Subject: Keyed door knob for office and shop entrances

We fit out commercial buildings and need our own keyed door knob, complete with its latch, for sheltered entrances and corridors. Expect 100,000 sets a year, a few hundred openings a day, damp hands and cleaning fluids. It is a middle-priced product.

It must drop into doors already prepared to ANSI A156.115: 54 mm face bore, 25.4 mm edge bore, 70 mm backset, and an edge recess of 28.6 x 57.2 x 4 mm with screws 41.3 mm apart. Doors are 35 to 51 mm thick, with edges square or bevelled up to 3.6 degrees, hung on either hand. We want to stock one version.

The inside knob must always open the door. From inside, people lock the outside knob by hand without a key. Normally the next exit or use of the key unlocks it, but it must also be possible to leave it locked. Locked, the outside knob must hold 34 N m (A156.2, grade 1). Nothing may be undone from outside without the key, yet a locksmith must be able to change the cylinder with the lock on the door. We need at least half a million different keys.

The latch needs the standard 12.7 mm throw. Either knob should draw it within 70 degrees, both ways, with no more than 1 N m, and still manage when a warped door nips the latch with 30 N. The door should latch with a 20 N push. Once shut, a blade pressing on the latch with 100 N must not move it more than 2 mm.

Knobs should be 50 to 65 mm across, and the trim must hide a 70 mm mark left by old locks. Keep the set under 1.3 kg.

Our maker is a general hardware firm with presses, machining, welding, polishing and plating, and suppliers for castings, forgings, mouldings, powder metal, heat treatment, springs and fasteners.

---

**What the door leaves me**

The prepared door fixes the architecture: a chassis in the 54 mm bore and a latch in the 25.4 mm bore. I make the chassis 52.6 mm across and the latch case 24.6 mm. Two loads will size the pieces. One is 34 N m on a locked knob, which has to reach the chassis through everything between the hand and the door. The other is the everyday draw, which must stay under 1 N m.

The first choice is where the cylinder goes. Six pins with 4 mm spacing need about 30 mm of length, and the pin stacks need almost 18 mm of height above the axis. In a 35 mm door there are only 17.5 mm from the middle to the face, and the retractor and hub flange use 11 of them. A hub wide enough for the pin tower would be over 36 mm across. So the cylinder goes in the outside knob, and a flat tailpiece carries the key's turn into the chassis.

Ten depths in 0.38 mm steps, with neighbouring cuts at most seven steps apart, give about 750,000 codes on six pins. Five pins would give 80,000, so six it is.

**Two knobs, one latch**

A single spindle through both knobs would be simplest, but locking the outside would then lock the inside. I give each knob its own spindle, and the key a cam of its own. All three push the same sliding retractor, which simply moves away from those at rest, so turning one knob leaves the other still.

The retractor travels 15.2 mm: 12.7 mm of throw plus 2.5 mm in which the latch tail moves alone and releases the deadlock. Each spindle carries two ears, one for each direction. For a turn of 60 degrees the ear radius is 15.2 / (2 sin 30°) = 15.2 mm. A 45 degree turn would need 19.9 mm, which is outside the 18.3 mm half-width of the frame. Using the full 70 degrees would leave nothing for play.

Only one ear pushes at a time, up to 15.2 mm off centre, so the retractor could cock. I guide it over about 17 mm. Each corner then sees 15.2/17 = 0.9 of the push, and at a friction of 0.2 the two corners cost 36% of it. It drags, but it doesn't jam. With grease alone, a latch nipped with 30 N would take 1.2 N m, so the runners also carry a bonded dry lubricant. At a friction of 0.1 the corners cost 18%. The retractor is sintered steel, hardened and greased, in a U-shaped frame of 1.5 mm S355.

Two springs return it with 3.0 N each at rest and 5.6 N each at full stroke. The three latch springs add 5.2 N. At the end of the turn that is 16.4 N x 13.4 mm = 0.22 N m before friction.

**Holding 34 N m**

Blocking the retractor would lock both knobs, so I lock the outside spindle to its fixed hub. The button in the inside knob pushes a bar 6 mm. The bar slides a dog along the outside spindle until its arm bridges the spindle's slot and a notch in the hub. At a radius of 11 mm the arm carries 34,000 / 11 = 3.1 kN. It bears on about 1.9 x 3 mm, so the mean pressure is some 540 MPa. A 2 mm arm would see about 800 MPa. The dog is hardened sintered steel, and the hub and spindle are case-hardened 16MnCr5.

The knob drives the spindle through a lug that bears over 9.2 mm of length on a 1.5 mm wall: 34,000 / 9.1 / 13.8 = 270 MPa.

A sprung catch on the retractor drops into a notch in the bar and holds the button in. Any stroke of the retractor, by key or inside knob, draws the catch away and the lock opens. Pushing the button and turning it 45 degrees parks the bar in a detent of the spindle, and the lock stays locked.

**The latch and the blade**

The bolt is sintered stainless steel, 22 mm across. A plunger beside it is held in by the strike when the door is shut. That frees a sprung dog, which rises behind a stem pinned in the bolt. With the door open, the plunger's finger holds the dog down. Pressing it down takes about 1.1 N, so the plunger's spring is of 0.4 mm wire and gives 1.8 N there. The springs of bolt and tail are of 0.32 mm wire, to keep the push on the door low. But for the wire, the tail's spring is the same as the plunger's, and swapped they would leave the dog up. So each finished latch is tried: press the plunger, let it go, and the bolt must still push in. When a knob turns, a ramp on the tail tips the dog away before the bolt moves.

The stainless front and its steel back plate are 2 mm each and fill the recess. They rock 3.6 degrees each way on the case, so one latch suits square and bevelled edges.

**Knobs and roses**

Solid stainless balls of even 50 mm would weigh 0.52 kg each and leave 0.26 kg for the rest. A hollow zinc casting would be light enough, but its plating would wear where hands rub. I choose a 57 mm ball drawn from 0.8 mm stainless 304, closed over a 1.5 mm steel liner that carries the shank. Eleven tabs in the liner's slots take the torque.

The roses are stainless skins, 79.4 mm across, rolled over 2 mm steel cones. They screw along M24 x 1 threads on the hubs, which is how the set adapts to the door. Four spurs keep the outside rose from being unscrewed, and the mounting screws sit under the inside one. A sprung retainer holds each knob. It is pressed in with a pin through a 2.5 mm hole, and on the outside the tailpiece blocks it until the key is turned. With the knob off, its rear cap pulls out and the cylinder follows. For the other hand of door, the chassis is rolled half a turn and the keyed knob is refitted half a turn round.

**Making 100,000 sets**

Volume pays for press tools. Shells, roses, liners, cover and latch case are drawn, which asks for even walls and generous radii. Flat pieces are blanked. The spindles are punched flat, curled and laser welded, because their slots are far easier to punch in strip than in tube. The hubs are drawn, then turned and threaded.

Retractor, dogs, bolt and cylinder housing are sintered, each with its outline along the pressing direction. The plunger, the drive lugs and the ring at the rear of the latch are metal injection moulded. The button is die-cast zinc. Plug and pins are turned brass. Hidden steel is mostly zinc plated, with the sintered pieces blackened. I buy the M5 x 18 and M2 x 5 screws and the two dowel pins.

The chassis is built up from the outside hub: spindle, key cam, locking dog, frame, retractor with catch and springs. The inside half and the cover close it, and the frame's feet are staked. Cylinder, knobs and latch are separate groups. On the door the latch goes in first and the chassis slides onto its horns. Then come the mounting plate, inside rose and inside knob.

**Check against the brief**

- Door preparation: met, with 52.6 mm in 54 and 24.6 mm in 25.4. Backset 70 mm and front 28.6 x 57.2 mm, 4 mm thick with its back plate, screws 41.3 mm apart; bevels to 3.6 degrees are covered.
- Door thickness: missed as drawn. The inside plate and rose stand 22 + 5.5 = 27.5 mm from the door's middle, 5.5 mm off the face of a 44 mm door, so they don't clamp it. They must be moved onto the face. There the rose collars sit 17.5 to 31.5 mm from the door's middle, on thread that runs from 16 to 34.7 mm. The mounting screws then still hold 5.2 mm of thread at 51 mm. Under 44 mm the fitter must leave out a spacer.
- Either hand, inside always free, both ways of locking, cylinder change: met by the layout.
- Nothing undone from outside: to be tested, because without the key the outside retainer can be pressed until only about 0.85 mm holds. If that gives way, the retainer's tooth must sit closer to the tailpiece.
- Throw and turn: met, 12.7 mm at 60 degrees plus about a degree of play, against 70.
- Turning torque: to be tested. I estimate 0.35 N m greased. With the grease and the dry lubricant both worn off, it can still pass 1 N m and miss. That stays open: a regreasing interval has to be agreed with the buyer, who hasn't been asked yet.
- Nipped latch: to be tested, with little margin. At the end of the turn (30 + 16.4) N x 13.4 mm = 0.62 N m before friction, and 0.62 / 0.82 = 0.76 N m with the 18% lost in the retractor's guides. Ears and hub add up to 0.2 N m, which makes 0.96 N m against 1 N m. Near 45 degrees the arm is longer, and 44.6 N x 14.8 mm = 0.66 N m, or 0.81 N m with the guides; ears and hub add only about 0.15 N m there, which makes 0.96 N m again. The retractor keeps its firm springs, because they must bring the knobs back. The test has to show that the dry lubricant lasts; otherwise the retractor needs longer guides.
- 20 N to latch the door: to be tested on a dry strike, because grease on a strike gets wiped off. With 0.4 mm wire in all three latch springs, they would take up to 8.6 N along the bolt, and I estimate 22 to 27 N at the door. With the thinner wire in two of them they take 2.9 to 5.1 N, so the push is at most 27 x 5.1 / 8.6 = 16 N. I also have to test that bolt and plunger shoot fully.
- 34 N m locked: to be tested. The dog has little margin, and the knob liner relies on the strength that drawing gives it; fully annealed, I estimate it yields near 30 N m, so it mustn't be annealed after the last draw. The 0.8 mm shell can also dent under a wrench. Should dog or shell fail, the arm or the sheet must be thicker.
- Blade: about 1.2 mm of movement by estimate, against 2 mm. To be tested at 100 N.
- Knob 57 mm (50 to 65), rose 79.4 mm (over 70), 750,000 keys (at least 500,000): met.
- Mass: met, about 1.05 kg against 1.3 kg, summed over the pieces, without a strike or the screws into the door's edge.
- Daily duty and damp: to be tested. Nothing is sealed, so plating and grease do the work.
- Cost: not costed, so a middle price isn't shown; the pieces must be priced before release.

One more weakness: an unlocked knob forced past its travel bears on the frame, which I estimate starts to yield locally at 6 N m. Before release the spindles need a stop on the hubs, or the frame a thicker floor.

design.py (build123d, millimetres) builds the pieces and their assembly, and ends with product, the parts list, where each made piece names the folder of its shop programs. Its other words: bodies: what moves as one, the first standing still; joins: how the copies of a body hold; joints: a tree, each at 0 in the pose drawn; after: joints that move first; holds_by: the pair that keeps a setting, or hand, or load; stops: copies that meet at the end of a range; followers: pushed along until they touch; springs: their two ends; order: each copy with the way it comes from, and how far; show: about six seconds of the product at work; stands: false if it is held, hung or bolted down; mounted: what a wall, door or bench holds; beside: lies by the product; yearly: how many are made in a year; spec: the ratings, loads, sizes and flows of such a product; turn: leaves its place by turning. Part 1 of 2:

FILE: design.py
"""Keyed cylindrical knob lockset with a deadlatch.

Lock pieces: z runs along the knobs from the middle of the door, x toward the latch, y up.
Latch pieces: z runs along the bolt from the knobs' axis, x toward the inside, y up.
"""
from math import asin, cos, degrees, radians, sin, sqrt, tan

from build123d import *


# Door preparation to ANSI A156.115: 54 face bore, 25.4 edge bore, 2-3/4 inch backset
BACKSET, DOOR = 70, 44
THROW = 12.7  # the bolt stands at the full 1/2 inch throw of ANSI A156.2
SLACK = 5.5
PLAY = 0.3  # on the diameter before plating, between pressed pieces that run in each other
TIGHT = 0.02  # a dowel's reamed hole is so much under size

# Knob, about the middle of its ball
KNOB_AT, KNOB_R, KNOB_HOLE = 69, 28.5, 16.2
DISH_R, DISH_FLOOR_R, DISH_FLOOR = 12.6, 8.5, 20
KNOB_T, MOUTH, TAB_R, TAB_W, TAB_H, TABS = 0.8, -18.8, 20.1, 3.5, 3, range(120, 450, 30)  # wall, rear edge and tabs of the shell
SHANK_BORE, SHANK_T, SHANK_END, SHANK_CREST, SHANK_LEAD = 20, 1.5, -29.5, -1, 1.3
LAND_R, LAND_Z, TOWER_SLOT_END, SHELL_SEAT = 16.7, -17.5, -4, 6
LUG_W, LUG_FROM, LUG_TO = 4, -20.5, -10.5
CAP_T, CAP_BORE, CAP_END, CAP_FACE, CAP_RIM, RELEASE_D = 0.8, 23.3, -33.8, -21.2, -17.7, 2.5

# Rose and mounting plate, from the door's face
ROSE_R, ROSE_RIM, ROSE_CROWN, ROSE_H = 39.7, 4.3, 9.3, 18.5
COLLAR_ROOT, COLLAR_R, ROSE_LIP = 18.3, 16.8, 37.5
ROSE_T, ROSE_HOLE, SPUR_W, SPUR_H, SPURS = 0.6, 25.5, 3, 2.5, range(0, 360, 90)
LINER_T, LINER_CREST, LINER_THREAD, LINER_RIM = 2, 9.2, 6, 0.9
PLATE_R, PLATE_T, PLATE_STEP_R, PLATE_RISE, PLATE_HOLE, PLATE_HOLE_X = 31.5, 1.5, 29, 1.5, 5.5, 21
SCREW_R, SCREW_ANGLE, PLATE_SCREW_HOLE, PLATE_SINK = 20, 139, 7.6, 9.8
SCREW_D, SCREW_PITCH, SCREW_L, SCREW_HEAD, SCREW_HEAD_H = 5, 0.8, 18, 9.3, 2.7  # DIN 965
POST_D, POST_L, POST_HEAD, POST_HOLE = 7, 7, 8.6, 6.9

# Chassis
COVER_D, MOUTH_HALF = 52.6, 10
COVER_T, COVER_CORNER, MOUTH_END = 0.8, 0.5, -7.5
HUB_AT, HUB_END, HUB_T, HUB_NOSE = 9, 39, 2, 22.7
HUB_D, HUB_PITCH, THREAD_FROM, THREAD_TO = 24, 1, 16, 34.7  # M24 x 1 for doors of 35 to 51
FRAME_T, FRAME_BACK, FRAME_FRONT, FRAME_HALF, FRAME_CORNER, FRAME_BEND = 1.5, -19.5, 15.8, 18.3, 4.4, 1.5
FOOT_X, FOOT_W, FOOT_HEAD = (-7, 7), 5, 0.8
SPINDLE_AT, SPINDLE_END, SPINDLE_T, SPINDLE_COLLAR = 7.3, 76, 1.5, 12
KEY_CAM_AT, KEY_CAM_END = 5.7, 29
LOST_MOTION, TURN, EAR_AT, EAR_TIP, EAR_REACH = 2.5, 60, 58, 1.5, 16.1
SLIDE_HALF, SLIDE_BACK, SLIDE_FRONT, NOSE, NOSE_HALF, RUNNER_T = 5.5, 3, 17.6, 22.5, 6.7, 1.8
SHOULDER_Y, JAW, THROAT, POCKET_FLOOR, LEG_Y = 12.3, 20.3, 2.9, 2.5, 5.6
SPRING_Y, SPRING_HOLE, SPRING_FLOOR, PRONG_W, PRONG_L = 9, 6.4, 10, 3.6, 13.5
RETAINER_AT, RETAINER_T, RETAINER_W, RETAINER_NOSE, RETAINER_TRAVEL, RETAINER_LEAD = 44.5, 1.5, 12, 9, 1.55, 0.6

PUSH, HOLD_TURN, DETENT, DETENT_RAMP, NOTCH_FLARE = 6, 45, 0.7, 7, (1.6, 2.6)
DOG_W, DOG_R, DOG_ARM_T, DOG_L, DOG_HOLE = 5, 11.9, 3, 7, 3.9
BAR_T, BAR_W, BAR_STEM, BAR_TIP, BAR_ARM_AT, BAR_ARM_W, BAR_END = 2, 5, 3, 12, 32, 4, 93
CATCH_T, CATCH_BITE, CATCH_HALF = 1.5, 1.8, 10.3
BUTTON_FROM, BUTTON_COLLAR, BUTTON_COLLAR_R, BUTTON_FACE, BUTTON_WING, BUTTON_WALL = 72, 86, 9.3, 95, 5, 1.5

# Six-pin cylinder with a 1/2 inch plug
PLUG_FACE, PLUG_FACE_D, PLUG_EDGE = 90, 15.8, 0.7
KEYWAY_HALF, WARD_Y, LEAD_IN_D, LEAD_IN_Y, RELIEF_D, RELIEF_Y, RELIEF_DEPTH = 1.15, -4.1, 6.5, -2.8, 3.5, -6.7, 2.5
KEYWAY = [(-0.6, 2.6), (0.6, 2.6), (0.6, 0.2), (KEYWAY_HALF, -0.4), (KEYWAY_HALF, -8.5), (-KEYWAY_HALF, -8.5), (-KEYWAY_HALF, WARD_Y), (0, -3.6), (0, -2), (-0.6, -1.2)]
PLUG_D, PLUG_BORE, HOUSING_FROM, HOUSING_TO, TOWER_W, TOWER_H, DOVETAIL = 12.62, 12.7, 58, 88, 6.4, 17.8, (2.7, 3, 10)
CHAMBER_D, CHAMBER_FLOOR, CHAMBER_Z = 3, -2.1, [84 - 4 * i for i in range(6)]
PIN_D, PIN_TIP, PIN_CROWN, PIN_CROWN_H, DRIVER_EDGE, STACK = 2.9, 0.6, 1.4, 0.3, 0.15, 11.5
PIN_L = [4.2 + 0.38 * cut for cut in range(10)]
BITTING = [4, 7, 2, 6, 2, 7]  # each lock is pinned and cut to a code of its own; only this one's pins and drivers are listed
STRIP_T, END_PLATE_T = 0.5, 1.2
END_SCREW_D, END_SCREW_PITCH, END_SCREW_L, END_SCREW_R, END_SCREW_ANGLE, END_SCREW_DEPTH = 2, 0.4, 5, 4.5, 50, 7
TAILPIECE_W, TAILPIECE_T, TAILPIECE_HEAD, TAILPIECE_TIP = 6, 1.5, (9, 2.5), 20
KEY_T, BLADE_TOP, BLADE_BACK, BLADE_L, BOW_D, GROOVE_W, CUT_FLAT = 2, 2.4, -6.2, 31, 24, 3, 1.5

# Deadlatch
FRONT_W, FRONT_H, FRONT_T, FRONT_HOLES, FRONT_HOLE, FRONT_SINK, BOLT_GAP = 28.6, 57.2, 2, 41.3, 5, 8, 0.2  # front and back plate fill the 5/32 inch recess of ANSI A156.115
BACK_H, BACK_T, BACK_HOLE, CASE_D, CASE_BACK = 55.5, 2, 25.1, 24.6, 26.5
BOLT_D, BOLT_FLAT, BOLT_LAND = 22, -4.5, 1.7
PLUNGER_R, PLUNGER_X, PLUNGER_SHORT = 4.1, -5.1, 1
CASE_T, STAKE_DEPTH, STAKE_L, EYELET_D, EYELET_FLARE = 1.2, 0.6, 2.6, 7, 8.2
ROCK, ROCK_X, TRUNNION_R, TRUNNION_ANGLE, TRUNNION_SEAT = 3.6, -5.5, 10.4, 116, (4, 7)  # for doors bevelled 1/8 in 2 inches
BOLT_BACK, SKIRT_END, SKIRT_SPAN, SKIRT_GAP, SKIRT_DRAFT, STOP_EDGE, PLUNGER_BACK = 62, 55.5, (19.6, 17), (10, 6), 0.6, -6.2, -4
HORN_HALF, HORN_FROM, HORN_NECK, HORN_R, HORN_TIP, HORN_GROOVE = 6, 7.3, 9.7, 10.9, 21, (22.6, 24.6)
RING_FACE, GUIDE_D, GUIDE_L, GUIDE_X, GUIDE_Y, SEAT_Z, PEG = 31, 3.6, (15.8, 14.5, 12), 7.5, 6.3, 60, 1.5
TAIL_T, TAIL_HALF, TAIL_HEAD, TAIL_TOP, TAIL_END, TAIL_PIN = 2, 2.5, 4.1, 4.5, 72, (66, 1, 2)
STEM_END, STEM_Y, FINGER_X, NOTCH_Y, RAMP = 49, -1.6, (2.8, 4.5), -0.1, 2.2
PIVOT_Z, PIVOT_Y, PIVOT_D, LUG_X, DEADLOCK_W, TOOTH = 34.3, -5.6, 2.5, 7.5, 9.2, (46.7, 48.4)
DEADLOCK_SPRING_Z, DEADLOCK_BELLY, DEADLOCK_POCKET, DEADLOCK_ROOM = 40.5, -9.3, 4, 0.8

# Sizes that follow
AXIS_H = ROSE_R
HUB_BORE, HUB_FACE = HUB_D - 2 * HUB_T, HUB_AT + HUB_T
SPINDLE_D = HUB_BORE - PLAY
SPINDLE_BORE = SPINDLE_D - 2 * SPINDLE_T
CORE_D = SPINDLE_BORE - PLAY  # key cam, cylinder and button run in the spindle
SHANK_R, COVER_BORE = SHANK_BORE / 2 + SHANK_T, COVER_D - 2 * COVER_T
STROKE, BOLT_TIP = THROW + LOST_MOTION, BACKSET + THROW
EAR_R = STROKE / (cos(radians(EAR_AT)) - cos(radians(EAR_AT + TURN)))
EAR_X, EAR_Y = EAR_R * cos(radians(EAR_AT)), EAR_R * sin(radians(EAR_AT))
SHOULDER_X = EAR_X - EAR_TIP
HUB_NOTCH_END, DOG_SLOT_END = (KEY_CAM_AT + length + PUSH + 0.6 for length in (DOG_ARM_T, DOG_L))
DOG_HALF, LUG_HALF = (width / 2 * SPINDLE_D / SPINDLE_BORE for width in (DOG_W, LUG_W))  # outside the spindle
CATCH_AT = SLIDE_HALF + 0.1
PLUG_END, PLUG_NECK, PLUG_SLOT = HOUSING_FROM - 0.02, HOUSING_TO + 0.06, (TAILPIECE_T + 0.1, TAILPIECE_HEAD[1] + 0.1)  # the plug floats less than a pin's play
PIN_REST = CHAMBER_FLOOR + PIN_TIP / 2 / tan(radians(59))
LIFT = [PLUG_D / 2 - PIN_L[cut] - PIN_REST for cut in BITTING]
FRONT_AT, CASE_BORE, CASE_FLOOR = BACKSET - FRONT_T, CASE_D - 2 * CASE_T, CASE_BACK + CASE_T
RING_R, RING_EDGE, TAIL_FLOOR = CASE_BORE / 2 - 0.1, CASE_FLOOR + CASE_T, TAIL_END + 0.5
SCREWS = [(s * SCREW_R * cos(radians(SCREW_ANGLE)), -s * SCREW_R * sin(radians(SCREW_ANGLE))) for s in (1, -1)]
END_SCREWS = [(s * END_SCREW_R * cos(radians(END_SCREW_ANGLE)), s * END_SCREW_R * sin(radians(END_SCREW_ANGLE))) for s in (1, -1)]
GUIDES = [(GUIDE_X, 0), (-GUIDE_X, 0), (0, GUIDE_Y)]
ON_BASE = (Align.CENTER, Align.CENTER, Align.MIN)

# Coil springs: wire, outside diameter, active coils, free and fitted length
SPRINGS = {
    "Retractor spring": (0.5, 6.2, 19.5, 47, SPRING_FLOOR - FRAME_BACK),
    "Locking spring": (0.7, 10, 5, 20, KEY_CAM_END - SPINDLE_T - KEY_CAM_AT - DOG_L),
    "Small spring": (0.3, 3.5, 3, 5.5, 3.5),
    "Pin spring": (0.2, 2.8, 10, 12, TOWER_H - PIN_REST - STACK),
    "Bolt spring": (0.32, 5.2, 28, 54, BOLT_BACK - RING_FACE),
    "Latch spring": (0.4, 5.2, 23, 45, SEAT_Z - RING_FACE),  # the plunger's, firm enough to press the deadlock dog down
    "Tail spring": (0.32, 5.2, 23, 45, SEAT_Z - RING_FACE),
}
_, SMALL_D, _, _, SMALL_L = SPRINGS["Small spring"]
RETAINER_SEAT, DEADLOCK_SEAT = (SMALL_L - sqrt(bore ** 2 - SMALL_D ** 2) / 2 for bore in (SPINDLE_BORE, CASE_BORE))


def path(points, close=False):
    """A line through points (x, y) or (x, y, corner radius)."""
    radii = [p[2] if len(p) > 2 else 0 for p in points]
    with BuildLine() as line:
        FilletPolyline([p[:2] for p in points], radius=radii if close else radii[1:-1], close=close)
    return line.wire()


def outline(points):
    face = Face(path(points, close=True))
    return face if face.normal_at().Z > 0 else -face


def both_sides(half):
    """An outline from its half above the x axis."""
    return half + [(x, -y, *r) for x, y, *r in reversed(half)]


def window(u0, u1, v0, v1, r=0.3):
    return [(u0, v0, r), (u1, v0, r), (u1, v1, r), (u0, v1, r)]


def wall(line, t):
    """The section of drawn sheet: the metal lies t to the left of line (r, z), which starts on the axis."""
    line = line if isinstance(line, Wire) else path(line)
    return Face(line.offset_2d(abs(t), side=Side.LEFT if t > 0 else Side.RIGHT))


def turned(section, mode=Mode.ADD):
    """Revolves a section (r, z) into the part that is being built."""
    revolve(Plane.XZ * (section if isinstance(section, Face) else outline(section)), Axis.Z, mode=mode)


def prism(shape, start, end, plane=Plane.XY, mode=Mode.ADD):
    """Extrudes an outline from start to end along the plane's normal."""
    shape = outline(shape) if isinstance(shape, list) else shape
    extrude(plane.offset(start) * shape, end - start, dir=plane.z_dir, mode=mode)


def pierce(punches):
    """Each punch: its axis, from, to, and its outline or its (u, v, diameter) on the next two axes."""
    for axis, start, end, shape in punches:
        shape = Pos(*shape[:2]) * Face(Wire.make_circle(shape[2] / 2)) if isinstance(shape, tuple) else shape
        prism(shape, start, end, {"X": Plane.YZ, "Y": Plane.ZX, "Z": Plane.XY}[axis], Mode.SUBTRACT)


def point(d):
    """The height of a 118 degree drill's point."""
    return d / 2 / tan(radians(59))


def drill_hole(d, length):
    """The room that a drill leaves, from its tip at the origin along z."""
    with BuildPart() as hole:
        turned([(0, 0), (d / 2, point(d)), (d / 2, length), (0, length)])
    return hole.part


def stakes(r, t, z, half, angles):
    """Tongues driven in from a tube of inside radius r: each is cut at z and spans half degrees to either side."""
    for radius, mode in ((r, Mode.ADD), (r + t, Mode.SUBTRACT)):
        section = Plane.XZ * outline([(radius, z), (radius - STAKE_DEPTH, z), (radius, z + STAKE_L)])
        for angle in angles:
            revolve(Rot(0, 0, angle - half) * section, Axis.Z, 2 * half, mode=mode)


def rim_tabs(shape, r, t, z, angles):
    """Tabs of outline shape (across, up) that stand at z on a wall from radius r to r + t."""
    with BuildPart() as tabs:
        for angle in angles:
            prism(shape, r / 2, 2 * r, Plane.YZ.rotated((0, 0, angle)))
        turned(window(r, r + t, -r, r, 0), Mode.INTERSECT)
    add(Pos(0, 0, z) * tabs.part)


def sector(middle, half, r=2 * EAR_R):
    return [(0, 0), *((r * cos(radians(middle + a)), r * sin(radians(middle + a))) for a in (-half, 0, half))]


def spread(width, play=0.2):
    """Half the angle that a slot of this width takes of the spindle's bore."""
    return degrees(asin((width + play) / SPINDLE_BORE))


# ---- Knobs
def knob_line(skirt=0):
    """The ball with its dished face; with a skirt, the cup as it is drawn."""
    lip = degrees(asin(DISH_R / KNOB_R))
    with BuildLine() as line:
        ball = CenterArc((0, 0), KNOB_R, 90 - lip, lip - 90 - (0 if skirt else 50))
        Polyline((0, DISH_FLOOR), (DISH_FLOOR_R, DISH_FLOOR), ball @ 0)
        fillet(line.vertices().sort_by(Axis.Y)[-1], 2.4)
        fillet(line.vertices().sort_by(Axis.X)[1], 1)
        if skirt:
            Line(ball @ 1, ball @ 1 - (0, skirt))
    return line.wire()


KNOB_PUNCHES = [("Z", DISH_FLOOR - 2, DISH_FLOOR + 2, (0, 0, KNOB_HOLE))]


def make_knob_shell():
    with BuildPart() as part:
        turned(wall(knob_line(), -KNOB_T))
        split(bisect_by=Plane.XY.offset(MOUTH))
        rim_tabs(window(-TAB_W / 2, TAB_W / 2, 0, TAB_H, 0), TAB_R, KNOB_T, MOUTH, TABS)  # tucked into the liner's slots, they carry the torque
        pierce(KNOB_PUNCHES)
    return part.part


def knob_liner_line():
    """The shank, a cone that runs back to a flat land at the shell's mouth, a rim in the back of the ball, and a straight skirt whose edge seats in its front."""
    r = KNOB_R - KNOB_T
    rise, seat = (degrees(asin(z / r)) for z in (-LAND_Z, SHELL_SEAT))
    with BuildLine() as line:
        rim = CenterArc((0, 0), r, -rise, rise - seat)
        FilletPolyline((0, SHANK_END - 3), (SHANK_R, SHANK_END - 3), (SHANK_R, SHANK_CREST), (LAND_R, LAND_Z), rim @ 0, radius=[2 * SHANK_T, 1.5, 2.3])
        Line(rim @ 1, rim @ 1 + (0, 2 * SHELL_SEAT))
        fillet(line.vertices().sort_by_distance(rim @ 0)[0], 2.3)
        fillet(line.vertices().sort_by_distance(rim @ 1)[0], 4 * SHANK_T)
    return line.wire()


SLOT_HALF, NOSE_HALF_W, TAB_SLOT = TOWER_W / 2 + 0.1, RETAINER_NOSE / 2 + 0.3, window(TAB_R - 1.6, TAB_R + 1, -TAB_W / 2 - 0.05, TAB_W / 2 + 0.05, 0.1)
KNOB_LINER_PUNCHES = [
    ("Y", SHANK_BORE / 2 - 1, TAB_R + 1, window(SHANK_END - 0.5, TOWER_SLOT_END, -SLOT_HALF, SLOT_HALF)),  # lets the pin tower in, and takes the cap's tab
    *(("Z", MOUTH, MOUTH + 2 * TAB_H, Rot(0, 0, angle) * outline(TAB_SLOT)) for angle in TABS),  # for the shell's tabs
    ("Y", -SHANK_R - 0.3, 0, window(LUG_FROM - 0.1, LUG_TO + 0.1, -LUG_HALF - 0.05, LUG_HALF + 0.05, 0.1)),  # for the drive lug
    ("X", -SHANK_R - 1, SHANK_R + 1, window(-NOSE_HALF_W, NOSE_HALF_W, RETAINER_AT - KNOB_AT - 0.1, RETAINER_AT - KNOB_AT + RETAINER_T + 0.2, 0.1)),  # for the retainer, in either hand of door
]


def make_knob_liner():
    with BuildPart() as part:
        turned(wall(knob_liner_line(), SHANK_T))
        split(bisect_by=Plane.XY.offset(SHANK_END))
        turned([(0, SHANK_END), (SHANK_BORE / 2 + SHANK_LEAD, SHANK_END), (SHANK_BORE / 2, SHANK_END + SHANK_LEAD), (0, SHANK_END + SHANK_LEAD)], Mode.SUBTRACT)  # pushes the retainer in as the knob goes on
        pierce(KNOB_LINER_PUNCHES)
    return part.part


LUG_BACK = -sqrt(SHANK_R ** 2 - LUG_HALF ** 2) + 0.05


def make_drive_lug():  # laser welded flush in the shank's window; its flanks lie on the walls of the spindle's slot
    with BuildPart() as part:
        with BuildSketch(Plane.XY.offset(LUG_FROM)):
            add(outline(window(-LUG_HALF, LUG_HALF, LUG_BACK, -SPINDLE_BORE / 2, 0)))
            add(outline(sector(-90, spread(LUG_W, 0))), mode=Mode.INTERSECT)
        extrude(amount=LUG_TO - LUG_FROM)
    return part.part


CAP_R = TAB_R + 0.02  # a push fit in the shell's springy tabs
CAP_LINE = [(0, CAP_END - 2), (CAP_BORE / 2, CAP_END - 2, 1), (CAP_BORE / 2, CAP_FACE + CAP_T, 2 * CAP_T), (CAP_R - CAP_T, CAP_FACE + CAP_T, CAP_T), (CAP_R - CAP_T, CAP_RIM + TAB_H)]
CAP_PUNCHES = [("X", side * SHANK_R - 1, side * SHANK_R + 1, (0, RETAINER_AT + RETAINER_T / 2 - KNOB_AT, RELEASE_D)) for side in (1, -1)]


def make_knob_cap():
    """Its sleeve runs into the rose on every door. With the knob off the lock it pulls off, and the cylinder comes out."""
    with BuildPart() as part:
        turned(wall(CAP_LINE, -CAP_T))
        split(bisect_by=Plane.XY.offset(CAP_END))
        split(bisect_by=Plane.XY.offset(CAP_RIM), keep=Keep.BOTTOM)
        rim_tabs(window(0.2 - SLOT_HALF, SLOT_HALF - 0.2, 0, TAB_H, 0), CAP_R - CAP_T, CAP_T, CAP_RIM, [90])  # lines the release holes up with the retainer
        pierce(CAP_PUNCHES)
    return part.part


# ---- Roses
ROSE_FACE = [(0, ROSE_H), (COLLAR_R, ROSE_H, 1.8), (COLLAR_ROOT, ROSE_CROWN, 2.5), (29, 7.6, 80), (ROSE_R, ROSE_RIM, 1.5)]
ROSE_PUNCHES = [("Z", ROSE_H - 1, ROSE_H + 1, (0, 0, ROSE_HOLE))]
SPANNER_HOLE = ("Y", -COLLAR_ROOT - 1, -COLLAR_R + 2, (14, 0, 3))
SPUR = [(-SPUR_W / 2, 0), (0, -SPUR_H), (SPUR_W / 2, 0)]

def make_rose(inside=False):
    with BuildPart() as part:
        turned(wall(ROSE_FACE + [(ROSE_R, -0.15, 0.9), (ROSE_LIP, 0.3)], -ROSE_T))  # the rim is rolled under the liner
        pierce(ROSE_PUNCHES)
        if inside:
            pierce([SPANNER_HOLE])
        else:  # spurs bite into the door, so that the rose can't be unscrewed from outside
            rim_tabs(SPUR, ROSE_LIP + 0.15, ROSE_T, 0.5, SPURS)
    return part.part


LINER_BORE = HUB_D - 1.1 * HUB_PITCH  # as drawn, before it is threaded
LINER_LINE = [(0, -3), (LINER_BORE / 2, -3, LINER_T), (LINER_BORE / 2, LINER_CREST, LINER_T + 1.5), (ROSE_R - ROSE_T, ROSE_RIM - 0.2, LINER_T + 1), (ROSE_R - ROSE_T, LINER_RIM)]


def make_rose_liner():
    """A cone that carries the clamp from its rim to a threaded collar, which is turned in toward the door."""
    with BuildPart() as part:
        turned(wall(LINER_LINE, -LINER_T))
        split(bisect_by=Plane.XY)
        Hole(HUB_D / 2, LINER_CREST)  # M24 x 1
    return part.part


SPACER_R, SPACER_T, SPACER_L = 16.5, 2, DOOR / 2 - HUB_FACE - 0.1

def make_spacer():  # sets the outside rose for a 44 mm door, and is left out for thinner ones
    length, outer, t = SPACER_L, SPACER_R, SPACER_T
    with BuildPart() as part:
        turned([(outer - t, 0), (outer, 0), (outer - 0.3, length, 0.5), (HUB_D / 2 + 0.2, length), (HUB_D / 2 + 0.2, length - t), (outer - t - 0.3, length - t, 0.8)])
    return part.part


PLATE_LINE = [(0, PLATE_RISE), (PLATE_STEP_R - 2, PLATE_RISE, 1.5), (PLATE_STEP_R, 0, 1.5), (PLATE_R, 0)]
PLATE_TOP = PLATE_RISE + PLATE_T


def spare_hole(x):
    """An unused hole with six short splits round its edge."""
    with BuildSketch() as hole, Locations((x, 0)):
        Circle(PLATE_HOLE / 2)
        with PolarLocations(PLATE_HOLE / 2, 6):
            Circle(0.6)
    return hole.face()


PLATE_PUNCHES = [("Z", PLATE_RISE - 1, PLATE_TOP + 1, shape) for shape in [(0, 0, LINER_BORE + 2 * LINER_T + 0.6), spare_hole(PLATE_HOLE_X), spare_hole(-PLATE_HOLE_X)]]


def make_mounting_plate():
    with BuildPart() as part:
        turned(wall(PLATE_LINE, PLATE_T))
        pierce(PLATE_PUNCHES)
        with Locations([(x, y, PLATE_TOP) for x, y in SCREWS]):
            CounterSinkHole(PLATE_SCREW_HOLE / 2, PLATE_SINK / 2, counter_sink_angle=90)
    return part.part


SCREW_RIM = SCREW_HEAD_H - (SCREW_HEAD - SCREW_D) / 2


def make_mounting_screw():  # DIN 965 M5 x 18
    with BuildPart() as part:
        turned([(0, 0), (SCREW_HEAD / 2, 0), (SCREW_HEAD / 2, -SCREW_RIM), (SCREW_D / 2, -SCREW_HEAD_H), (SCREW_D / 2, 0.5 - SCREW_L), (2, -SCREW_L), (0, -SCREW_L)])
        with BuildSketch():
            Rectangle(4.6, 1)
            Rectangle(1, 4.6)
        extrude(amount=-2, mode=Mode.SUBTRACT)
    return part.part


POST_FLANK = [(POST_HEAD / 2, 0), (POST_D / 2, (POST_HEAD - POST_D) / 2), (POST_D / 2, POST_L - 0.3), (POST_D / 2 - 0.3, POST_L)]


def make_screw_post():  # knurled into the inside hub; the screw draws its head into the countersink
    with BuildPart() as part:
        turned([(SCREW_D / 2, 0), *POST_FLANK, (SCREW_D / 2, POST_L)])  # M5
    return part.part


# ---- Chassis
LATCH_MOUTH = both_sides([(26, HORN_R + 0.4), (20.4, HORN_R + 0.4, 1), (20.4, 4.8, 1), (17.4, 4.8, 1)])  # lets the latch's horns and tail slide in
RAIL = FRAME_HALF + FRAME_T / 2
FEET = [Location((x, side * RAIL), side * 90 - 90) for x in FOOT_X for side in (1, -1)]  # y points outward
TONGUE = Location((FRAME_BACK - FRAME_T / 2, 0), 90)


def foot_slots(width, feet=FEET):
    """They bear on the outer faces of the frame's feet."""
    outer = FRAME_T / 2 + 0.05
    return [foot * outline(window(-FOOT_W / 2 - 0.05, FOOT_W / 2 + 0.05, outer - width, outer, 0.1)) for foot in feet]


HUB_LINE = [(0, HUB_END + 5), (HUB_D / 2, HUB_END + 5, 2 * HUB_T), (HUB_D / 2, HUB_FACE, 1), (COVER_BORE / 2 - 0.4, HUB_FACE)]
HUB_EDGE = (HUB_D - HUB_NOSE) / 2
HUB_PUNCHES = [("Z", 0, HUB_FACE + 1, shape) for shape in foot_slots(HUB_T, FEET + [TONGUE])]
NOTCH_HALF = DOG_HALF + 0.35
NOTCH_FLANK = [(NOTCH_HALF + NOTCH_FLARE[0], 0), (NOTCH_HALF + NOTCH_FLARE[0], HUB_AT), (NOTCH_HALF, HUB_AT + NOTCH_FLARE[1]), (NOTCH_HALF, HUB_NOTCH_END, 0.5)]
DOG_NOTCH = ("X", -HUB_D / 2 - 1, 0, NOTCH_FLANK + [(-y, *rest) for y, *rest in reversed(NOTCH_FLANK)])  # its flared mouth centres the knob as the locking dog enters


def make_hub(inside=False):  # the outside one's flange is closed, so that no wire reaches the retractor
    with BuildPart() as part:
        turned(wall(HUB_LINE, -HUB_T))
        split(bisect_by=Plane.XY.offset(HUB_END), keep=Keep.BOTTOM)
        turned([(HUB_NOSE / 2, HUB_END), (HUB_NOSE / 2, THREAD_TO), (HUB_D / 2, THREAD_TO - HUB_EDGE), (HUB_D / 2, HUB_END)], Mode.SUBTRACT)  # the nose runs in the cap's sleeve
        pierce(HUB_PUNCHES)
        if inside:
            prism(LATCH_MOUTH, HUB_AT, HUB_FACE, mode=Mode.SUBTRACT)
            with Locations([Location((x, y, HUB_AT), (180, 0, 0)) for x, y in SCREWS]):
                CounterSinkHole(POST_HOLE / 2, POST_HEAD / 2, counter_sink_angle=90)
        else:
            pierce([DOG_NOTCH])
    return part.part


COVER_LINE = [(0, HUB_FACE), (COVER_BORE / 2, HUB_FACE, COVER_CORNER), (COVER_BORE / 2, -HUB_FACE)]
COVER_PUNCHES = [*(("Z", HUB_FACE - COVER_CORNER, HUB_FACE + 1, shape) for shape in [LATCH_MOUTH, (0, 0, HUB_D + 3), *foot_slots(FRAME_T + 0.1), *((x, y, POST_D + 0.3) for x, y in SCREWS)]),
                 ("X", NOSE, COVER_D, window(-MOUTH_HALF, MOUTH_HALF, MOUTH_END, HUB_FACE + 2))]  # its edges run in the grooves of the latch's horns


def make_cover():
    with BuildPart() as part:
        turned(wall(COVER_LINE, COVER_T))
        pierce(COVER_PUNCHES)
    return part.part


FOOT_ENDS = (HUB_FACE, -HUB_FACE - COVER_T)
SEAT_SLOTS = [window(y - PRONG_W / 2 - 0.1, y + PRONG_W / 2 + 0.1, -FRAME_T / 2 - 0.1, FRAME_T / 2 + 0.1, 0.1) for y in (SPRING_Y, -SPRING_Y)]


def make_frame(staked=True):
    """A U that guides the retractor; its feet pass through the hubs and the cover and are staked, and a tongue in each hub backs its floor."""
    head = (FOOT_W + 1.2, FRAME_T + 1.2)
    side = [(FRAME_FRONT, FRAME_HALF), (FRAME_BACK + FRAME_CORNER, FRAME_HALF, FRAME_BEND), (FRAME_BACK, FRAME_HALF - FRAME_CORNER, FRAME_BEND)]
    foot = 0 if staked else FOOT_HEAD * head[0] * head[1] / (FOOT_W * FRAME_T)
    with BuildPart() as part:
        prism(wall(both_sides(side), -FRAME_T), -HUB_AT, HUB_AT)
        with BuildSketch(Plane.XY.offset(FOOT_ENDS[1] - foot)), Locations(FEET):
            Rectangle(FOOT_W, FRAME_T)
        extrude(amount=FOOT_ENDS[0] - FOOT_ENDS[1] + 2 * foot)
        with Locations(TONGUE):
            Box(FOOT_W, FRAME_T, 2 * HUB_FACE - 0.2)
        if staked:
            with BuildSketch(Plane.XY.offset(FOOT_ENDS[0]), Plane.XY.offset(FOOT_ENDS[1] - FOOT_HEAD)), Locations(FEET):
                Rectangle(*head)
            extrude(amount=FOOT_HEAD)
        pierce([("X", FRAME_BACK - 2, 0, slot) for slot in SEAT_SLOTS])
    return part.part


def make_spring_seat():  # its prongs reach through the frame into the springs
    back, y0, y1 = FRAME_BACK - FRAME_T, SPRING_Y - PRONG_W / 2, SPRING_Y + PRONG_W / 2
    tip = FRAME_BACK + PRONG_L
    with BuildPart() as part:
        prism(both_sides([(back, y0, 0.1), (tip, y0, 1), (tip, y1, 1), (back - 1.9, y1, 0.8), (back - 3.3, 4, 6)]), 0, FRAME_T)
    return part.part


CATCH_SLOT = window(SPRING_FLOOR - 0.8, SPRING_FLOOR + CATCH_T + CATCH_BITE, SPRING_Y - SPRING_HOLE / 2, SPRING_Y + SPRING_HOLE / 2)


HEAD_ROOM, FLANK = TAIL_HEAD + 0.4, FRAME_HALF - 0.1


def retractor_plan():
    """The jaw in front, still without its T-slot, long flanks that run in the frame, and four legs behind that bottom on it."""
    leg, corner = FRAME_BACK + STROKE, FRAME_CORNER + 0.1
    with BuildSketch() as plan:
        add(outline(both_sides([(NOSE, NOSE_HALF, 1), (JAW, NOSE_HALF, 1), (SLIDE_FRONT, 8, 1), (SLIDE_FRONT, FLANK, 0.5), (leg + corner, FLANK, FRAME_BEND), (leg, FLANK - corner, FRAME_BEND),
                                (leg, SHOULDER_Y, 0.3), (SLIDE_BACK, SHOULDER_Y), (SLIDE_BACK, LEG_Y), (leg, LEG_Y, 0.3), (leg, THROAT, 0.3), (STROKE + THROAT, THROAT, 1)])))
        add(outline(CATCH_SLOT), mode=Mode.SUBTRACT)
    return plan.face()


JAW_POCKET = both_sides([(NOSE + 1, THROAT), (JAW, THROAT, 0.3), (JAW, HEAD_ROOM, 0.3), (SLIDE_BACK, HEAD_ROOM, 0.3), (SLIDE_BACK, THROAT)])
SCREW_ROOMS = [window(x - 2.8, x + STROKE + 2.8, -y - 2.8, -y + 2.8, 2.7) for x, y in SCREWS]  # the mounting screws reach in on thin doors
RUNNER = [(FRAME_BACK, SHOULDER_Y), (SHOULDER_X, SHOULDER_Y, 0.2), (SHOULDER_X, FLANK - RUNNER_T, 0.8), (NOSE, FLANK - RUNNER_T), (NOSE, FRAME_HALF), (FRAME_BACK, FRAME_HALF)]


def make_retractor(drilled=True):  # sintered and greased, with a bonded dry lubricant on the runners
    with BuildPart() as part:
        prism(retractor_plan(), -SLIDE_HALF, SLIDE_HALF)
        for side in (1, -1):  # two runners slide between the hubs over the whole length; the ears push on their shoulders
            prism(outline([(x, side * y, *r) for x, y, *r in RUNNER]) & retractor_plan(), 0.15 - HUB_AT, HUB_AT - 0.15)
        for room in (JAW_POCKET, *SCREW_ROOMS, window(FRAME_BACK, -1, SHOULDER_Y, FRAME_HALF, 0)):
            prism(room, -HUB_AT, POCKET_FLOOR, mode=Mode.SUBTRACT)
        if drilled:
            with Locations([Location((SPRING_FLOOR + point(SPRING_HOLE), y, 0), (0, -90, 0)) for y in (SPRING_Y, -SPRING_Y)]):
                add(drill_hole(SPRING_HOLE, SPRING_FLOOR), mode=Mode.SUBTRACT)
    return part.part


CATCH_BEND, CATCH_LEG, CATCH_LEG_W = 1, 10.5, 4.4


def catch_plan(end):
    """A bar behind the locking bar, an arm that runs forward to end, and a pad that slides on the retractor's shoulder."""
    edge, y0, y1, pad = -BAR_W / 2, SPRING_Y - CATCH_LEG_W / 2, SPRING_Y + CATCH_LEG_W / 2, SHOULDER_Y - 0.15
    return [(edge - 2.8, -CATCH_HALF, 1), (edge, -CATCH_HALF, 1), (edge, 4, 1), (2, 4, 1), (4, y0, 1), (end, y0), (end, y1),
            (6.5, y1, 0.8), (5.5, pad, 0.8), (2.8, pad, 0.8), (1.5, CATCH_HALF, 0.8), (edge - 2.8, CATCH_HALF, 1)]


def make_catch():  # its leg stands between one spring and the retractor
    root = SPRING_FLOOR - CATCH_BEND
    with BuildPart() as part:
        prism(catch_plan(root), 0, CATCH_T)
        leg = wall([(root - 1, CATCH_T), (SPRING_FLOOR, CATCH_T, CATCH_BEND), (SPRING_FLOOR, CATCH_T + CATCH_LEG)], -CATCH_T)
        prism(leg, -SPRING_Y - CATCH_LEG_W / 2, -SPRING_Y + CATCH_LEG_W / 2, Plane.XZ)
    return part.part


def ears(collar, tip):
    """Seen along the spindle: a collar, and two ears whose straight backs lie on the retractor's shoulders."""
    with BuildSketch() as plan:
        Circle(collar)
        with Locations((EAR_X, 0)):
            SlotCenterToCenter(2 * EAR_Y, 2 * tip, rotation=90)
        add(outline(both_sides([(EAR_X, EAR_Y + tip), (collar + 0.5, EAR_Y + tip)])))
        Circle(EAR_REACH, mode=Mode.INTERSECT)  # they pass between the retractor's runners
        fillet(plan.vertices().filter_by(lambda v: abs(v.X - EAR_X + tip) < 0.01 and abs(v.Y) < collar), 1.5)
    return plan.face()


ARM_TO, SEAM, CAM_KEY = BAR_ARM_AT + BAR_ARM_W, -90, 25
SPINDLE_SLOTS = [  # middle angle, half angle, from, to
    *((side, spread(LUG_W), KNOB_AT + LUG_FROM - 0.5, SPINDLE_END) for side in (SEAM, -SEAM)),  # drive lug; the knob goes on either way up, for either hand of door
    *((side, spread(TOWER_W, 0.4), HOUSING_FROM - 0.3, SPINDLE_END) for side in (SEAM, -SEAM)),  # pin tower, which stops on the step
    (0, spread(RETAINER_NOSE), RETAINER_AT - 0.15, RETAINER_AT + RETAINER_T + 0.15),
    (180, spread(RETAINER_W), RETAINER_AT - 0.15, RETAINER_AT + RETAINER_T + 0.15),
    (180, spread(DOG_W), SPINDLE_AT, DOG_SLOT_END),
    (0, CAM_KEY, SPINDLE_AT, SPINDLE_AT + SPINDLE_T),
    (0, spread(BAR_T, 0.4), BAR_ARM_AT - PUSH, ARM_TO),  # the button's stroke
    (HOLD_TURN / 2, HOLD_TURN / 2 + spread(BAR_T, 0.4), BAR_ARM_AT - PUSH, ARM_TO - PUSH + 0.1),  # turned into this branch, the button stays in
    (HOLD_TURN, spread(BAR_T, 0.4), BAR_ARM_AT - PUSH, ARM_TO - PUSH + DETENT),  # the locking spring seats its arm in this detent
]
RAMP_AT, RAMP_FOOT, RAMP_TOP = HOLD_TURN - spread(BAR_T, 0.4), ARM_TO - PUSH + 0.1, ARM_TO - PUSH + DETENT  # turned back, the arm rides out of the detent


def make_spindle():  # curled from strip and laser welded along the seam
    with BuildPart() as part:
        turned(window(SPINDLE_BORE / 2, SPINDLE_D / 2, SPINDLE_AT, SPINDLE_END, 0))
        for middle, half, start, end in SPINDLE_SLOTS:
            prism(sector(middle, half), start, end, mode=Mode.SUBTRACT)
        ramp = [(0, RAMP_FOOT), (0, RAMP_TOP), (-radians(DETENT_RAMP) * (SPINDLE_D - SPINDLE_T) / 2, RAMP_FOOT)]
        prism(ramp, 0, SPINDLE_D, Plane.YZ.rotated((0, 0, RAMP_AT)), Mode.SUBTRACT)
        prism([(0, -SPINDLE_BORE / 2 - 0.1), (-0.25, -HUB_BORE / 2), (0.25, -HUB_BORE / 2)], SPINDLE_AT, SPINDLE_END, mode=Mode.SUBTRACT)  # the seam's vee
    return part.part


def make_spindle_cam():  # keyed flush to the spindle's end and laser welded along its whole bore, open where the locking dog lies
    with BuildPart() as part:
        with BuildSketch():
            add(ears(SPINDLE_COLLAR, EAR_TIP))
            Circle(SPINDLE_D / 2, mode=Mode.SUBTRACT)
            add(outline(sector(0, CAM_KEY, SPINDLE_COLLAR - 1.5)))
            Circle(SPINDLE_BORE / 2, mode=Mode.SUBTRACT)
            add(outline(sector(180, spread(DOG_W))), mode=Mode.SUBTRACT)
        extrude(amount=SPINDLE_T)
    return part.part


KEY_CAM_LINE = [(0, KEY_CAM_END), (CORE_D / 2, KEY_CAM_END, 2 * SPINDLE_T), (CORE_D / 2, KEY_CAM_AT + SPINDLE_T, 0.3), (EAR_REACH + 1, KEY_CAM_AT + SPINDLE_T)]
KEY_CAM_PUNCHES = [("Z", KEY_CAM_END - 2, KEY_CAM_END + 1, window(-TAILPIECE_W / 2 - 0.1, TAILPIECE_W / 2 + 0.1, -TAILPIECE_T / 2 - 0.1, TAILPIECE_T / 2 + 0.1, 0.1))]


def make_key_cam():
    with BuildPart() as part:
        turned(wall(KEY_CAM_LINE, -SPINDLE_T))
        prism(ears(SPINDLE_COLLAR - 1, EAR_TIP - 0.2), 0, KEY_CAM_END, mode=Mode.INTERSECT)
        prism(window(0, DOG_SLOT_END, -SPINDLE_D, -0.7, 1), -SPINDLE_D, SPINDLE_D, Plane.ZX, Mode.SUBTRACT)  # lets the cam turn past the locking dog
        pierce(KEY_CAM_PUNCHES)
    return part.part


def make_retainer():
    """The tooth in its window meets the tailpiece's edge, so the outside knob comes off only with the key turned."""
    r, y, nose, sweep = SPINDLE_D / 2, RETAINER_W / 2, RETAINER_NOSE / 2, TAILPIECE_W / 2 + 0.2
    shoulder = sqrt((SPINDLE_BORE / 2) ** 2 - y ** 2)
    prong = [(-r, 2.7), (RETAINER_SEAT, 2.7, 0.3), (RETAINER_SEAT, 1.1, 0.1), (RETAINER_SEAT - 1.2, 1.1, 0.6)]  # stands in the spring
    with BuildPart() as part:
        with BuildSketch():
            add(outline(both_sides([(r + 2, nose), (shoulder, nose, 0.6), (shoulder, y), (-r, y), *prong])))
            with Locations((RETAINER_TRAVEL, 0)):  # flush with the spindle at both ends when pressed in
                Circle(r, mode=Mode.INTERSECT)
            add(outline(both_sides([(sweep, 0.4, 0.3), (sweep + 1.2, 1.5, 0.6), (sweep + 1.2, sweep, 0.6), (-sweep, sweep, sweep - 0.2)])), mode=Mode.SUBTRACT)
        extrude(amount=RETAINER_T)
        chamfer(part.edges().group_by(Axis.Z)[-1].sort_by(Axis.X)[-1], RETAINER_LEAD)  # lead-in for the knob's shank
    return part.part


def dog_plan(reach):
    """The boss, and an arm whose flanks lie on the walls of the spindle's slot."""
    boss = (CORE_D - PLAY) / 2 - SPINDLE_T
    with BuildSketch() as plan:
        add(outline(sector(180, spread(DOG_W, 0))))
        Rectangle(2 * HUB_D, 2 * DOG_HALF, mode=Mode.INTERSECT)
        Circle(reach, mode=Mode.INTERSECT)
        Circle(boss)
        fillet(plan.vertices().filter_by_position(Axis.X, -boss, 0), 0.8)
    return plan.face()


def make_locking_dog():  # sintered; the arm's tip locks the outside spindle to the hub
    with BuildPart() as part:
        prism(dog_plan(DOG_R), 0, DOG_ARM_T)
        prism(dog_plan(SPINDLE_D / 2 - 0.25), DOG_ARM_T, DOG_L)
        Hole(DOG_HOLE / 2, DOG_L)
    return part.part


def make_locking_bar():  # x runs toward the inside knob
    w, s, arm = BAR_W / 2, BAR_STEM / 2, SPINDLE_BORE / 2 + 1.1
    front, back, floor = CATCH_AT + PUSH - 0.5, CATCH_AT + PUSH + CATCH_T + 0.8, CATCH_BITE + 0.9 - w  # the catch's notch
    barbs = both_sides([(BAR_END - 4.5, s), (BAR_END - 2.5, s - 0.4), (BAR_END - 2.5, s), (BAR_END - 1.5, s), (BAR_END, s - 0.4)])
    with BuildPart() as part:
        prism([(-BAR_TIP, s, 0.8), (-KEY_CAM_AT, s), (-KEY_CAM_AT, w), (BAR_ARM_AT, w, 1), (BAR_ARM_AT, arm, 0.3), (ARM_TO, arm, 0.3), (ARM_TO, s, 1), *barbs,
               (ARM_TO, -s, 1), (BAR_ARM_AT, -w, 1), (back, -w), (back, floor, 0.5), (front, floor, 0.5), (front, -w),
               (-KEY_CAM_AT, -w), (-KEY_CAM_AT, -s), (-BAR_TIP, -s, 0.8)], 0, BAR_T)
    return part.part

def make_button():  # die cast; its collar keeps it behind the knob's face
    r, skirt, boss, step = PLUG_FACE_D / 2, CORE_D / 2, 3.2, BUTTON_COLLAR + BUTTON_WALL
    with BuildPart() as part:
        turned([(0, BUTTON_FACE), (r - 0.15, BUTTON_FACE, 1), (r, step, 0.3), (BUTTON_COLLAR_R, step), (BUTTON_COLLAR_R, BUTTON_COLLAR), (skirt, BUTTON_COLLAR, 0.3),
                (skirt - 0.15, BUTTON_FROM), (skirt - BUTTON_WALL, BUTTON_FROM), (r - BUTTON_WALL - 0.2, BUTTON_FACE - 2, 0.6), (boss, BUTTON_FACE - 2, 0.6),
                (boss - 0.3, BUTTON_COLLAR), (0, BUTTON_COLLAR)])
        prism(window(-BUTTON_COLLAR_R, BUTTON_COLLAR_R, -skirt - 0.02, skirt + 0.02, 0), BUTTON_FROM, BUTTON_FACE, mode=Mode.INTERSECT)  # flats on the collar let the knob's drive lug by
        with BuildSketch(Plane.XY.offset(BUTTON_FACE)):
            SlotOverall(PLUG_FACE_D - 3.3, 3.4, rotation=90)
        extrude(amount=BUTTON_WING, taper=3)
        fillet(part.edges().group_by(Axis.Z)[-1], 0.8)
        fillet(part.faces().filter_by(Plane.XY).sort_by(Axis.Z)[-2].inner_wires()[0].edges(), 0.3)
        with BuildSketch(Plane.XY.offset(BAR_END)):
            Rectangle(BAR_STEM - 0.09, BAR_T - 0.04)
        extrude(amount=BUTTON_COLLAR - BAR_END, mode=Mode.SUBTRACT)
    return part.part


# ---- Cylinder
def dovetail():
    """The top of the pin tower, from one flank over to the other."""
    half, depth, angle = DOVETAIL
    neck = half - depth * tan(radians(angle))
    return [(-neck, TOWER_H - depth), (-half, TOWER_H, STRIP_T), (half, TOWER_H, STRIP_T), (neck, TOWER_H - depth)]

def make_housing(drilled=True):  # sintered bronze, ground to length on both ends
    step, stock = dovetail()[0][1], 0 if drilled else 0.2
    with BuildPart() as part:
        with BuildSketch(Plane.XY.offset(HOUSING_FROM - stock)):
            Circle(CORE_D / 2)
            add(outline([(-TOWER_W / 2, 0), (-TOWER_W / 2, step - 0.8, 0.5), *dovetail(), (TOWER_W / 2, step - 0.8, 0.5), (TOWER_W / 2, 0)]))
        extrude(amount=HOUSING_TO - HOUSING_FROM + 2 * stock)
        if drilled:
            pierce([("Z", HOUSING_FROM, HOUSING_TO, (0, 0, PLUG_BORE)), *(("Y", 0, TOWER_H, (z, 0, CHAMBER_D)) for z in CHAMBER_Z)])
    return part.part


def make_spring_cover():  # slides onto the dovetail and is crimped
    with BuildPart() as part:
        prism(wall(dovetail(), STRIP_T), HOUSING_FROM + 1, HOUSING_TO - 1)
    return part.part


def make_plug():
    with BuildPart() as part:
        turned([(0, PLUG_END), (PLUG_D / 2, PLUG_END), (PLUG_D / 2, PLUG_NECK), (PLUG_FACE_D / 2, PLUG_NECK),
                (PLUG_FACE_D / 2, PLUG_FACE - PLUG_EDGE), (PLUG_FACE_D / 2 - PLUG_EDGE, PLUG_FACE), (0, PLUG_FACE)])
        prism(KEYWAY, PLUG_END, PLUG_FACE, mode=Mode.SUBTRACT)
        with Locations((0, LEAD_IN_Y, PLUG_FACE)):  # lead-in for the key's tip
            add(Rot(180, 0, 0) * Solid.make_cone(LEAD_IN_D / 2, 0, LEAD_IN_D / 2 / tan(radians(59))), mode=Mode.SUBTRACT)
        with Locations((0, RELIEF_Y, PLUG_FACE - RELIEF_DEPTH)):  # round relief at the keyway's foot
            add(drill_hole(RELIEF_D, RELIEF_DEPTH), mode=Mode.SUBTRACT)
        with Locations([Location((0, CHAMBER_FLOOR, z), (-90, 0, 0)) for z in CHAMBER_Z]):
            add(drill_hole(CHAMBER_D, PLUG_D), mode=Mode.SUBTRACT)
        with Locations([Location((x, y, PLUG_END + END_SCREW_DEPTH), (180, 0, 0)) for x, y in END_SCREWS]):  # M2
            add(drill_hole(END_SCREW_D - END_SCREW_PITCH, END_SCREW_DEPTH), mode=Mode.SUBTRACT)
        pierce([("Z", PLUG_END, PLUG_END + END_SCREW_L, (x, y, END_SCREW_D)) for x, y in END_SCREWS])
        prism(window(-PLUG_D, PLUG_D, -PLUG_SLOT[0] / 2, PLUG_SLOT[0] / 2, 0), PLUG_END, PLUG_END + PLUG_SLOT[1], mode=Mode.SUBTRACT)  # takes the tailpiece
    return part.part


def make_key_pin(cut):
    length, r = PIN_L[cut], PIN_D / 2
    with BuildPart() as part:
        turned([(0, 0), (PIN_TIP / 2, 0), (r, r - PIN_TIP / 2), (r, length - PIN_CROWN_H), (PIN_CROWN / 2, length), (0, length)])
    return part.part


def make_driver(cut):  # makes up the stack over the key pin for that cut
    with BuildPart() as part:
        Cylinder(PIN_D / 2, STACK - PIN_L[cut], align=ON_BASE)
        chamfer(part.edges().filter_by(GeomType.CIRCLE), DRIVER_EDGE)
    return part.part


def make_end_plate():  # keeps the plug in the housing and the tailpiece in the plug
    with BuildPart() as part:
        with BuildSketch():
            Circle(CORE_D / 2 - 0.3)
            RectangleRounded(TAILPIECE_W + 0.2, TAILPIECE_T + 0.2, 0.1, mode=Mode.SUBTRACT)
            with Locations(END_SCREWS):
                Circle(END_SCREW_D / 2 + 0.1, mode=Mode.SUBTRACT)
        extrude(amount=END_PLATE_T)
    return part.part


def make_tailpiece():  # x runs toward the outside knob
    """It is 2.5 deep in the key cam when the knob's shank meets the retainer, so the key turns both."""
    (w, length), half = TAILPIECE_HEAD, TAILPIECE_W / 2
    with BuildPart() as part:
        prism(both_sides([(PLUG_END + length, w / 2, 0.7), (PLUG_END, w / 2, 0.3), (PLUG_END, half, 0.1), (TAILPIECE_TIP, half, 1)]), 0, TAILPIECE_T)
    return part.part


BOW_X, BOW_Y, RING_HOLE_X = -BOW_D / 2 - 4, -1, -BOW_D + 2
KEY_GROOVES = [(1, 1, 0.5), (-1, 1, 0.5), (-1, -1, 0.5), (-1, -2.65, 1.1)]  # side, height and depth
KEY_CUTS = [(PLUG_FACE - z, PLUG_D / 2 - PIN_L[cut]) for z, cut in zip(CHAMBER_Z, BITTING)]  # each lifts its pin to the shear line


def key_plan():
    """The blank; x runs from the shoulder into the lock."""
    with BuildSketch() as plan:
        add(outline([(BOW_X, 4.5), (0, 4.5, 0.5), (0, BLADE_TOP), (BLADE_L - 5, BLADE_TOP), (BLADE_L, BLADE_TOP - 5, 0.6), (BLADE_L - 2.5, BLADE_BACK, 1), (BOW_X, BLADE_BACK)]))
        with Locations((BOW_X, BOW_Y)):
            Circle(BOW_D / 2)
        with Locations((RING_HOLE_X, BOW_Y)):
            Circle(2.5, mode=Mode.SUBTRACT)
    return plan.face()


def make_key():
    with BuildPart() as part:
        prism(key_plan(), -KEY_T / 2, KEY_T / 2)
        for x, y in KEY_CUTS:
            flat, rise = CUT_FLAT / 2, BLADE_TOP + 0.5 - y
            prism([(x - flat, y), (x + flat, y), (x + flat + rise, y + rise), (x - flat - rise, y + rise)], -KEY_T, KEY_T, mode=Mode.SUBTRACT)
        for side, y, depth in KEY_GROOVES:
            with BuildSketch(Plane.XY.offset(side * KEY_T / 2)), Locations((BLADE_L / 2, y)):
                SlotCenterToCenter(BLADE_L, GROOVE_W)
            extrude(amount=-side * depth, mode=Mode.SUBTRACT)
    return part.part


# ---- Deadlatch
def bolt_section(play=0):
    with BuildSketch() as section:
        Circle(BOLT_D / 2 + play)
        split(bisect_by=Plane.YZ.offset(BOLT_FLAT - play))
    return section.face()


def plunger_section(play=0):
    with BuildSketch() as section:
        with Locations((PLUNGER_X + 5, 0)):
            SlotCenterToCenter(10, 2 * (PLUNGER_R + play))
        split(bisect_by=Plane.YZ.offset(PLUNGER_BACK + play), keep=Keep.BOTTOM)
    return section.face()


LATCH_SCREWS = [(0, FRONT_HOLES / 2), (0, -FRONT_HOLES / 2)]
EYELET_H, EYELET_HOLE, EYELET_SINK = 1.7, EYELET_D + 0.1, 1.2


def front_plan():
    with BuildSketch() as plan:
        RectangleRounded(FRONT_W, FRONT_H, 0.8)
        add([bolt_section(BOLT_GAP), plunger_section(BOLT_GAP)], mode=Mode.SUBTRACT)
    return plan.face()


def make_latch_front(staked=True):
    r, sink = FRONT_HOLE / 2, (FRONT_SINK - FRONT_HOLE) / 2
    with BuildPart() as eyelet:  # drawn out of each screw hole and flared in the back plate
        flare = (EYELET_FLARE - EYELET_D) / 2
        neck = EYELET_SINK - BACK_T
        turned([(r, 0), (EYELET_D / 2, 0), (EYELET_D / 2, neck), (EYELET_D / 2 + flare, neck - flare), (r + flare, -EYELET_H), (r, neck - 0.2)] if staked else window(r, EYELET_D / 2, -EYELET_H, 0, 0))
    with BuildPart() as part:
        prism(front_plan(), 0, FRONT_T)
        with Locations([(x, y, FRONT_T) for x, y in LATCH_SCREWS]):
            CounterSinkHole(r, r + sink, counter_sink_angle=90)
        with Locations(LATCH_SCREWS):
            add(eyelet.part)
    return part.part


TRUNNIONS = [(TRUNNION_R * cos(radians(TRUNNION_ANGLE)), side * TRUNNION_R * sin(radians(TRUNNION_ANGLE))) for side in (1, -1)]


def back_plate_plan():
    with BuildSketch() as plan:
        RectangleRounded(FRONT_W, BACK_H, 1)
        with Locations([(x, y) for x in (-2.5, 2.5) for y in (BACK_H / 2, -BACK_H / 2)]):  # notches in the ends
            RectangleRounded(2.6, 2, 0.5, mode=Mode.SUBTRACT)
    return plan.face()
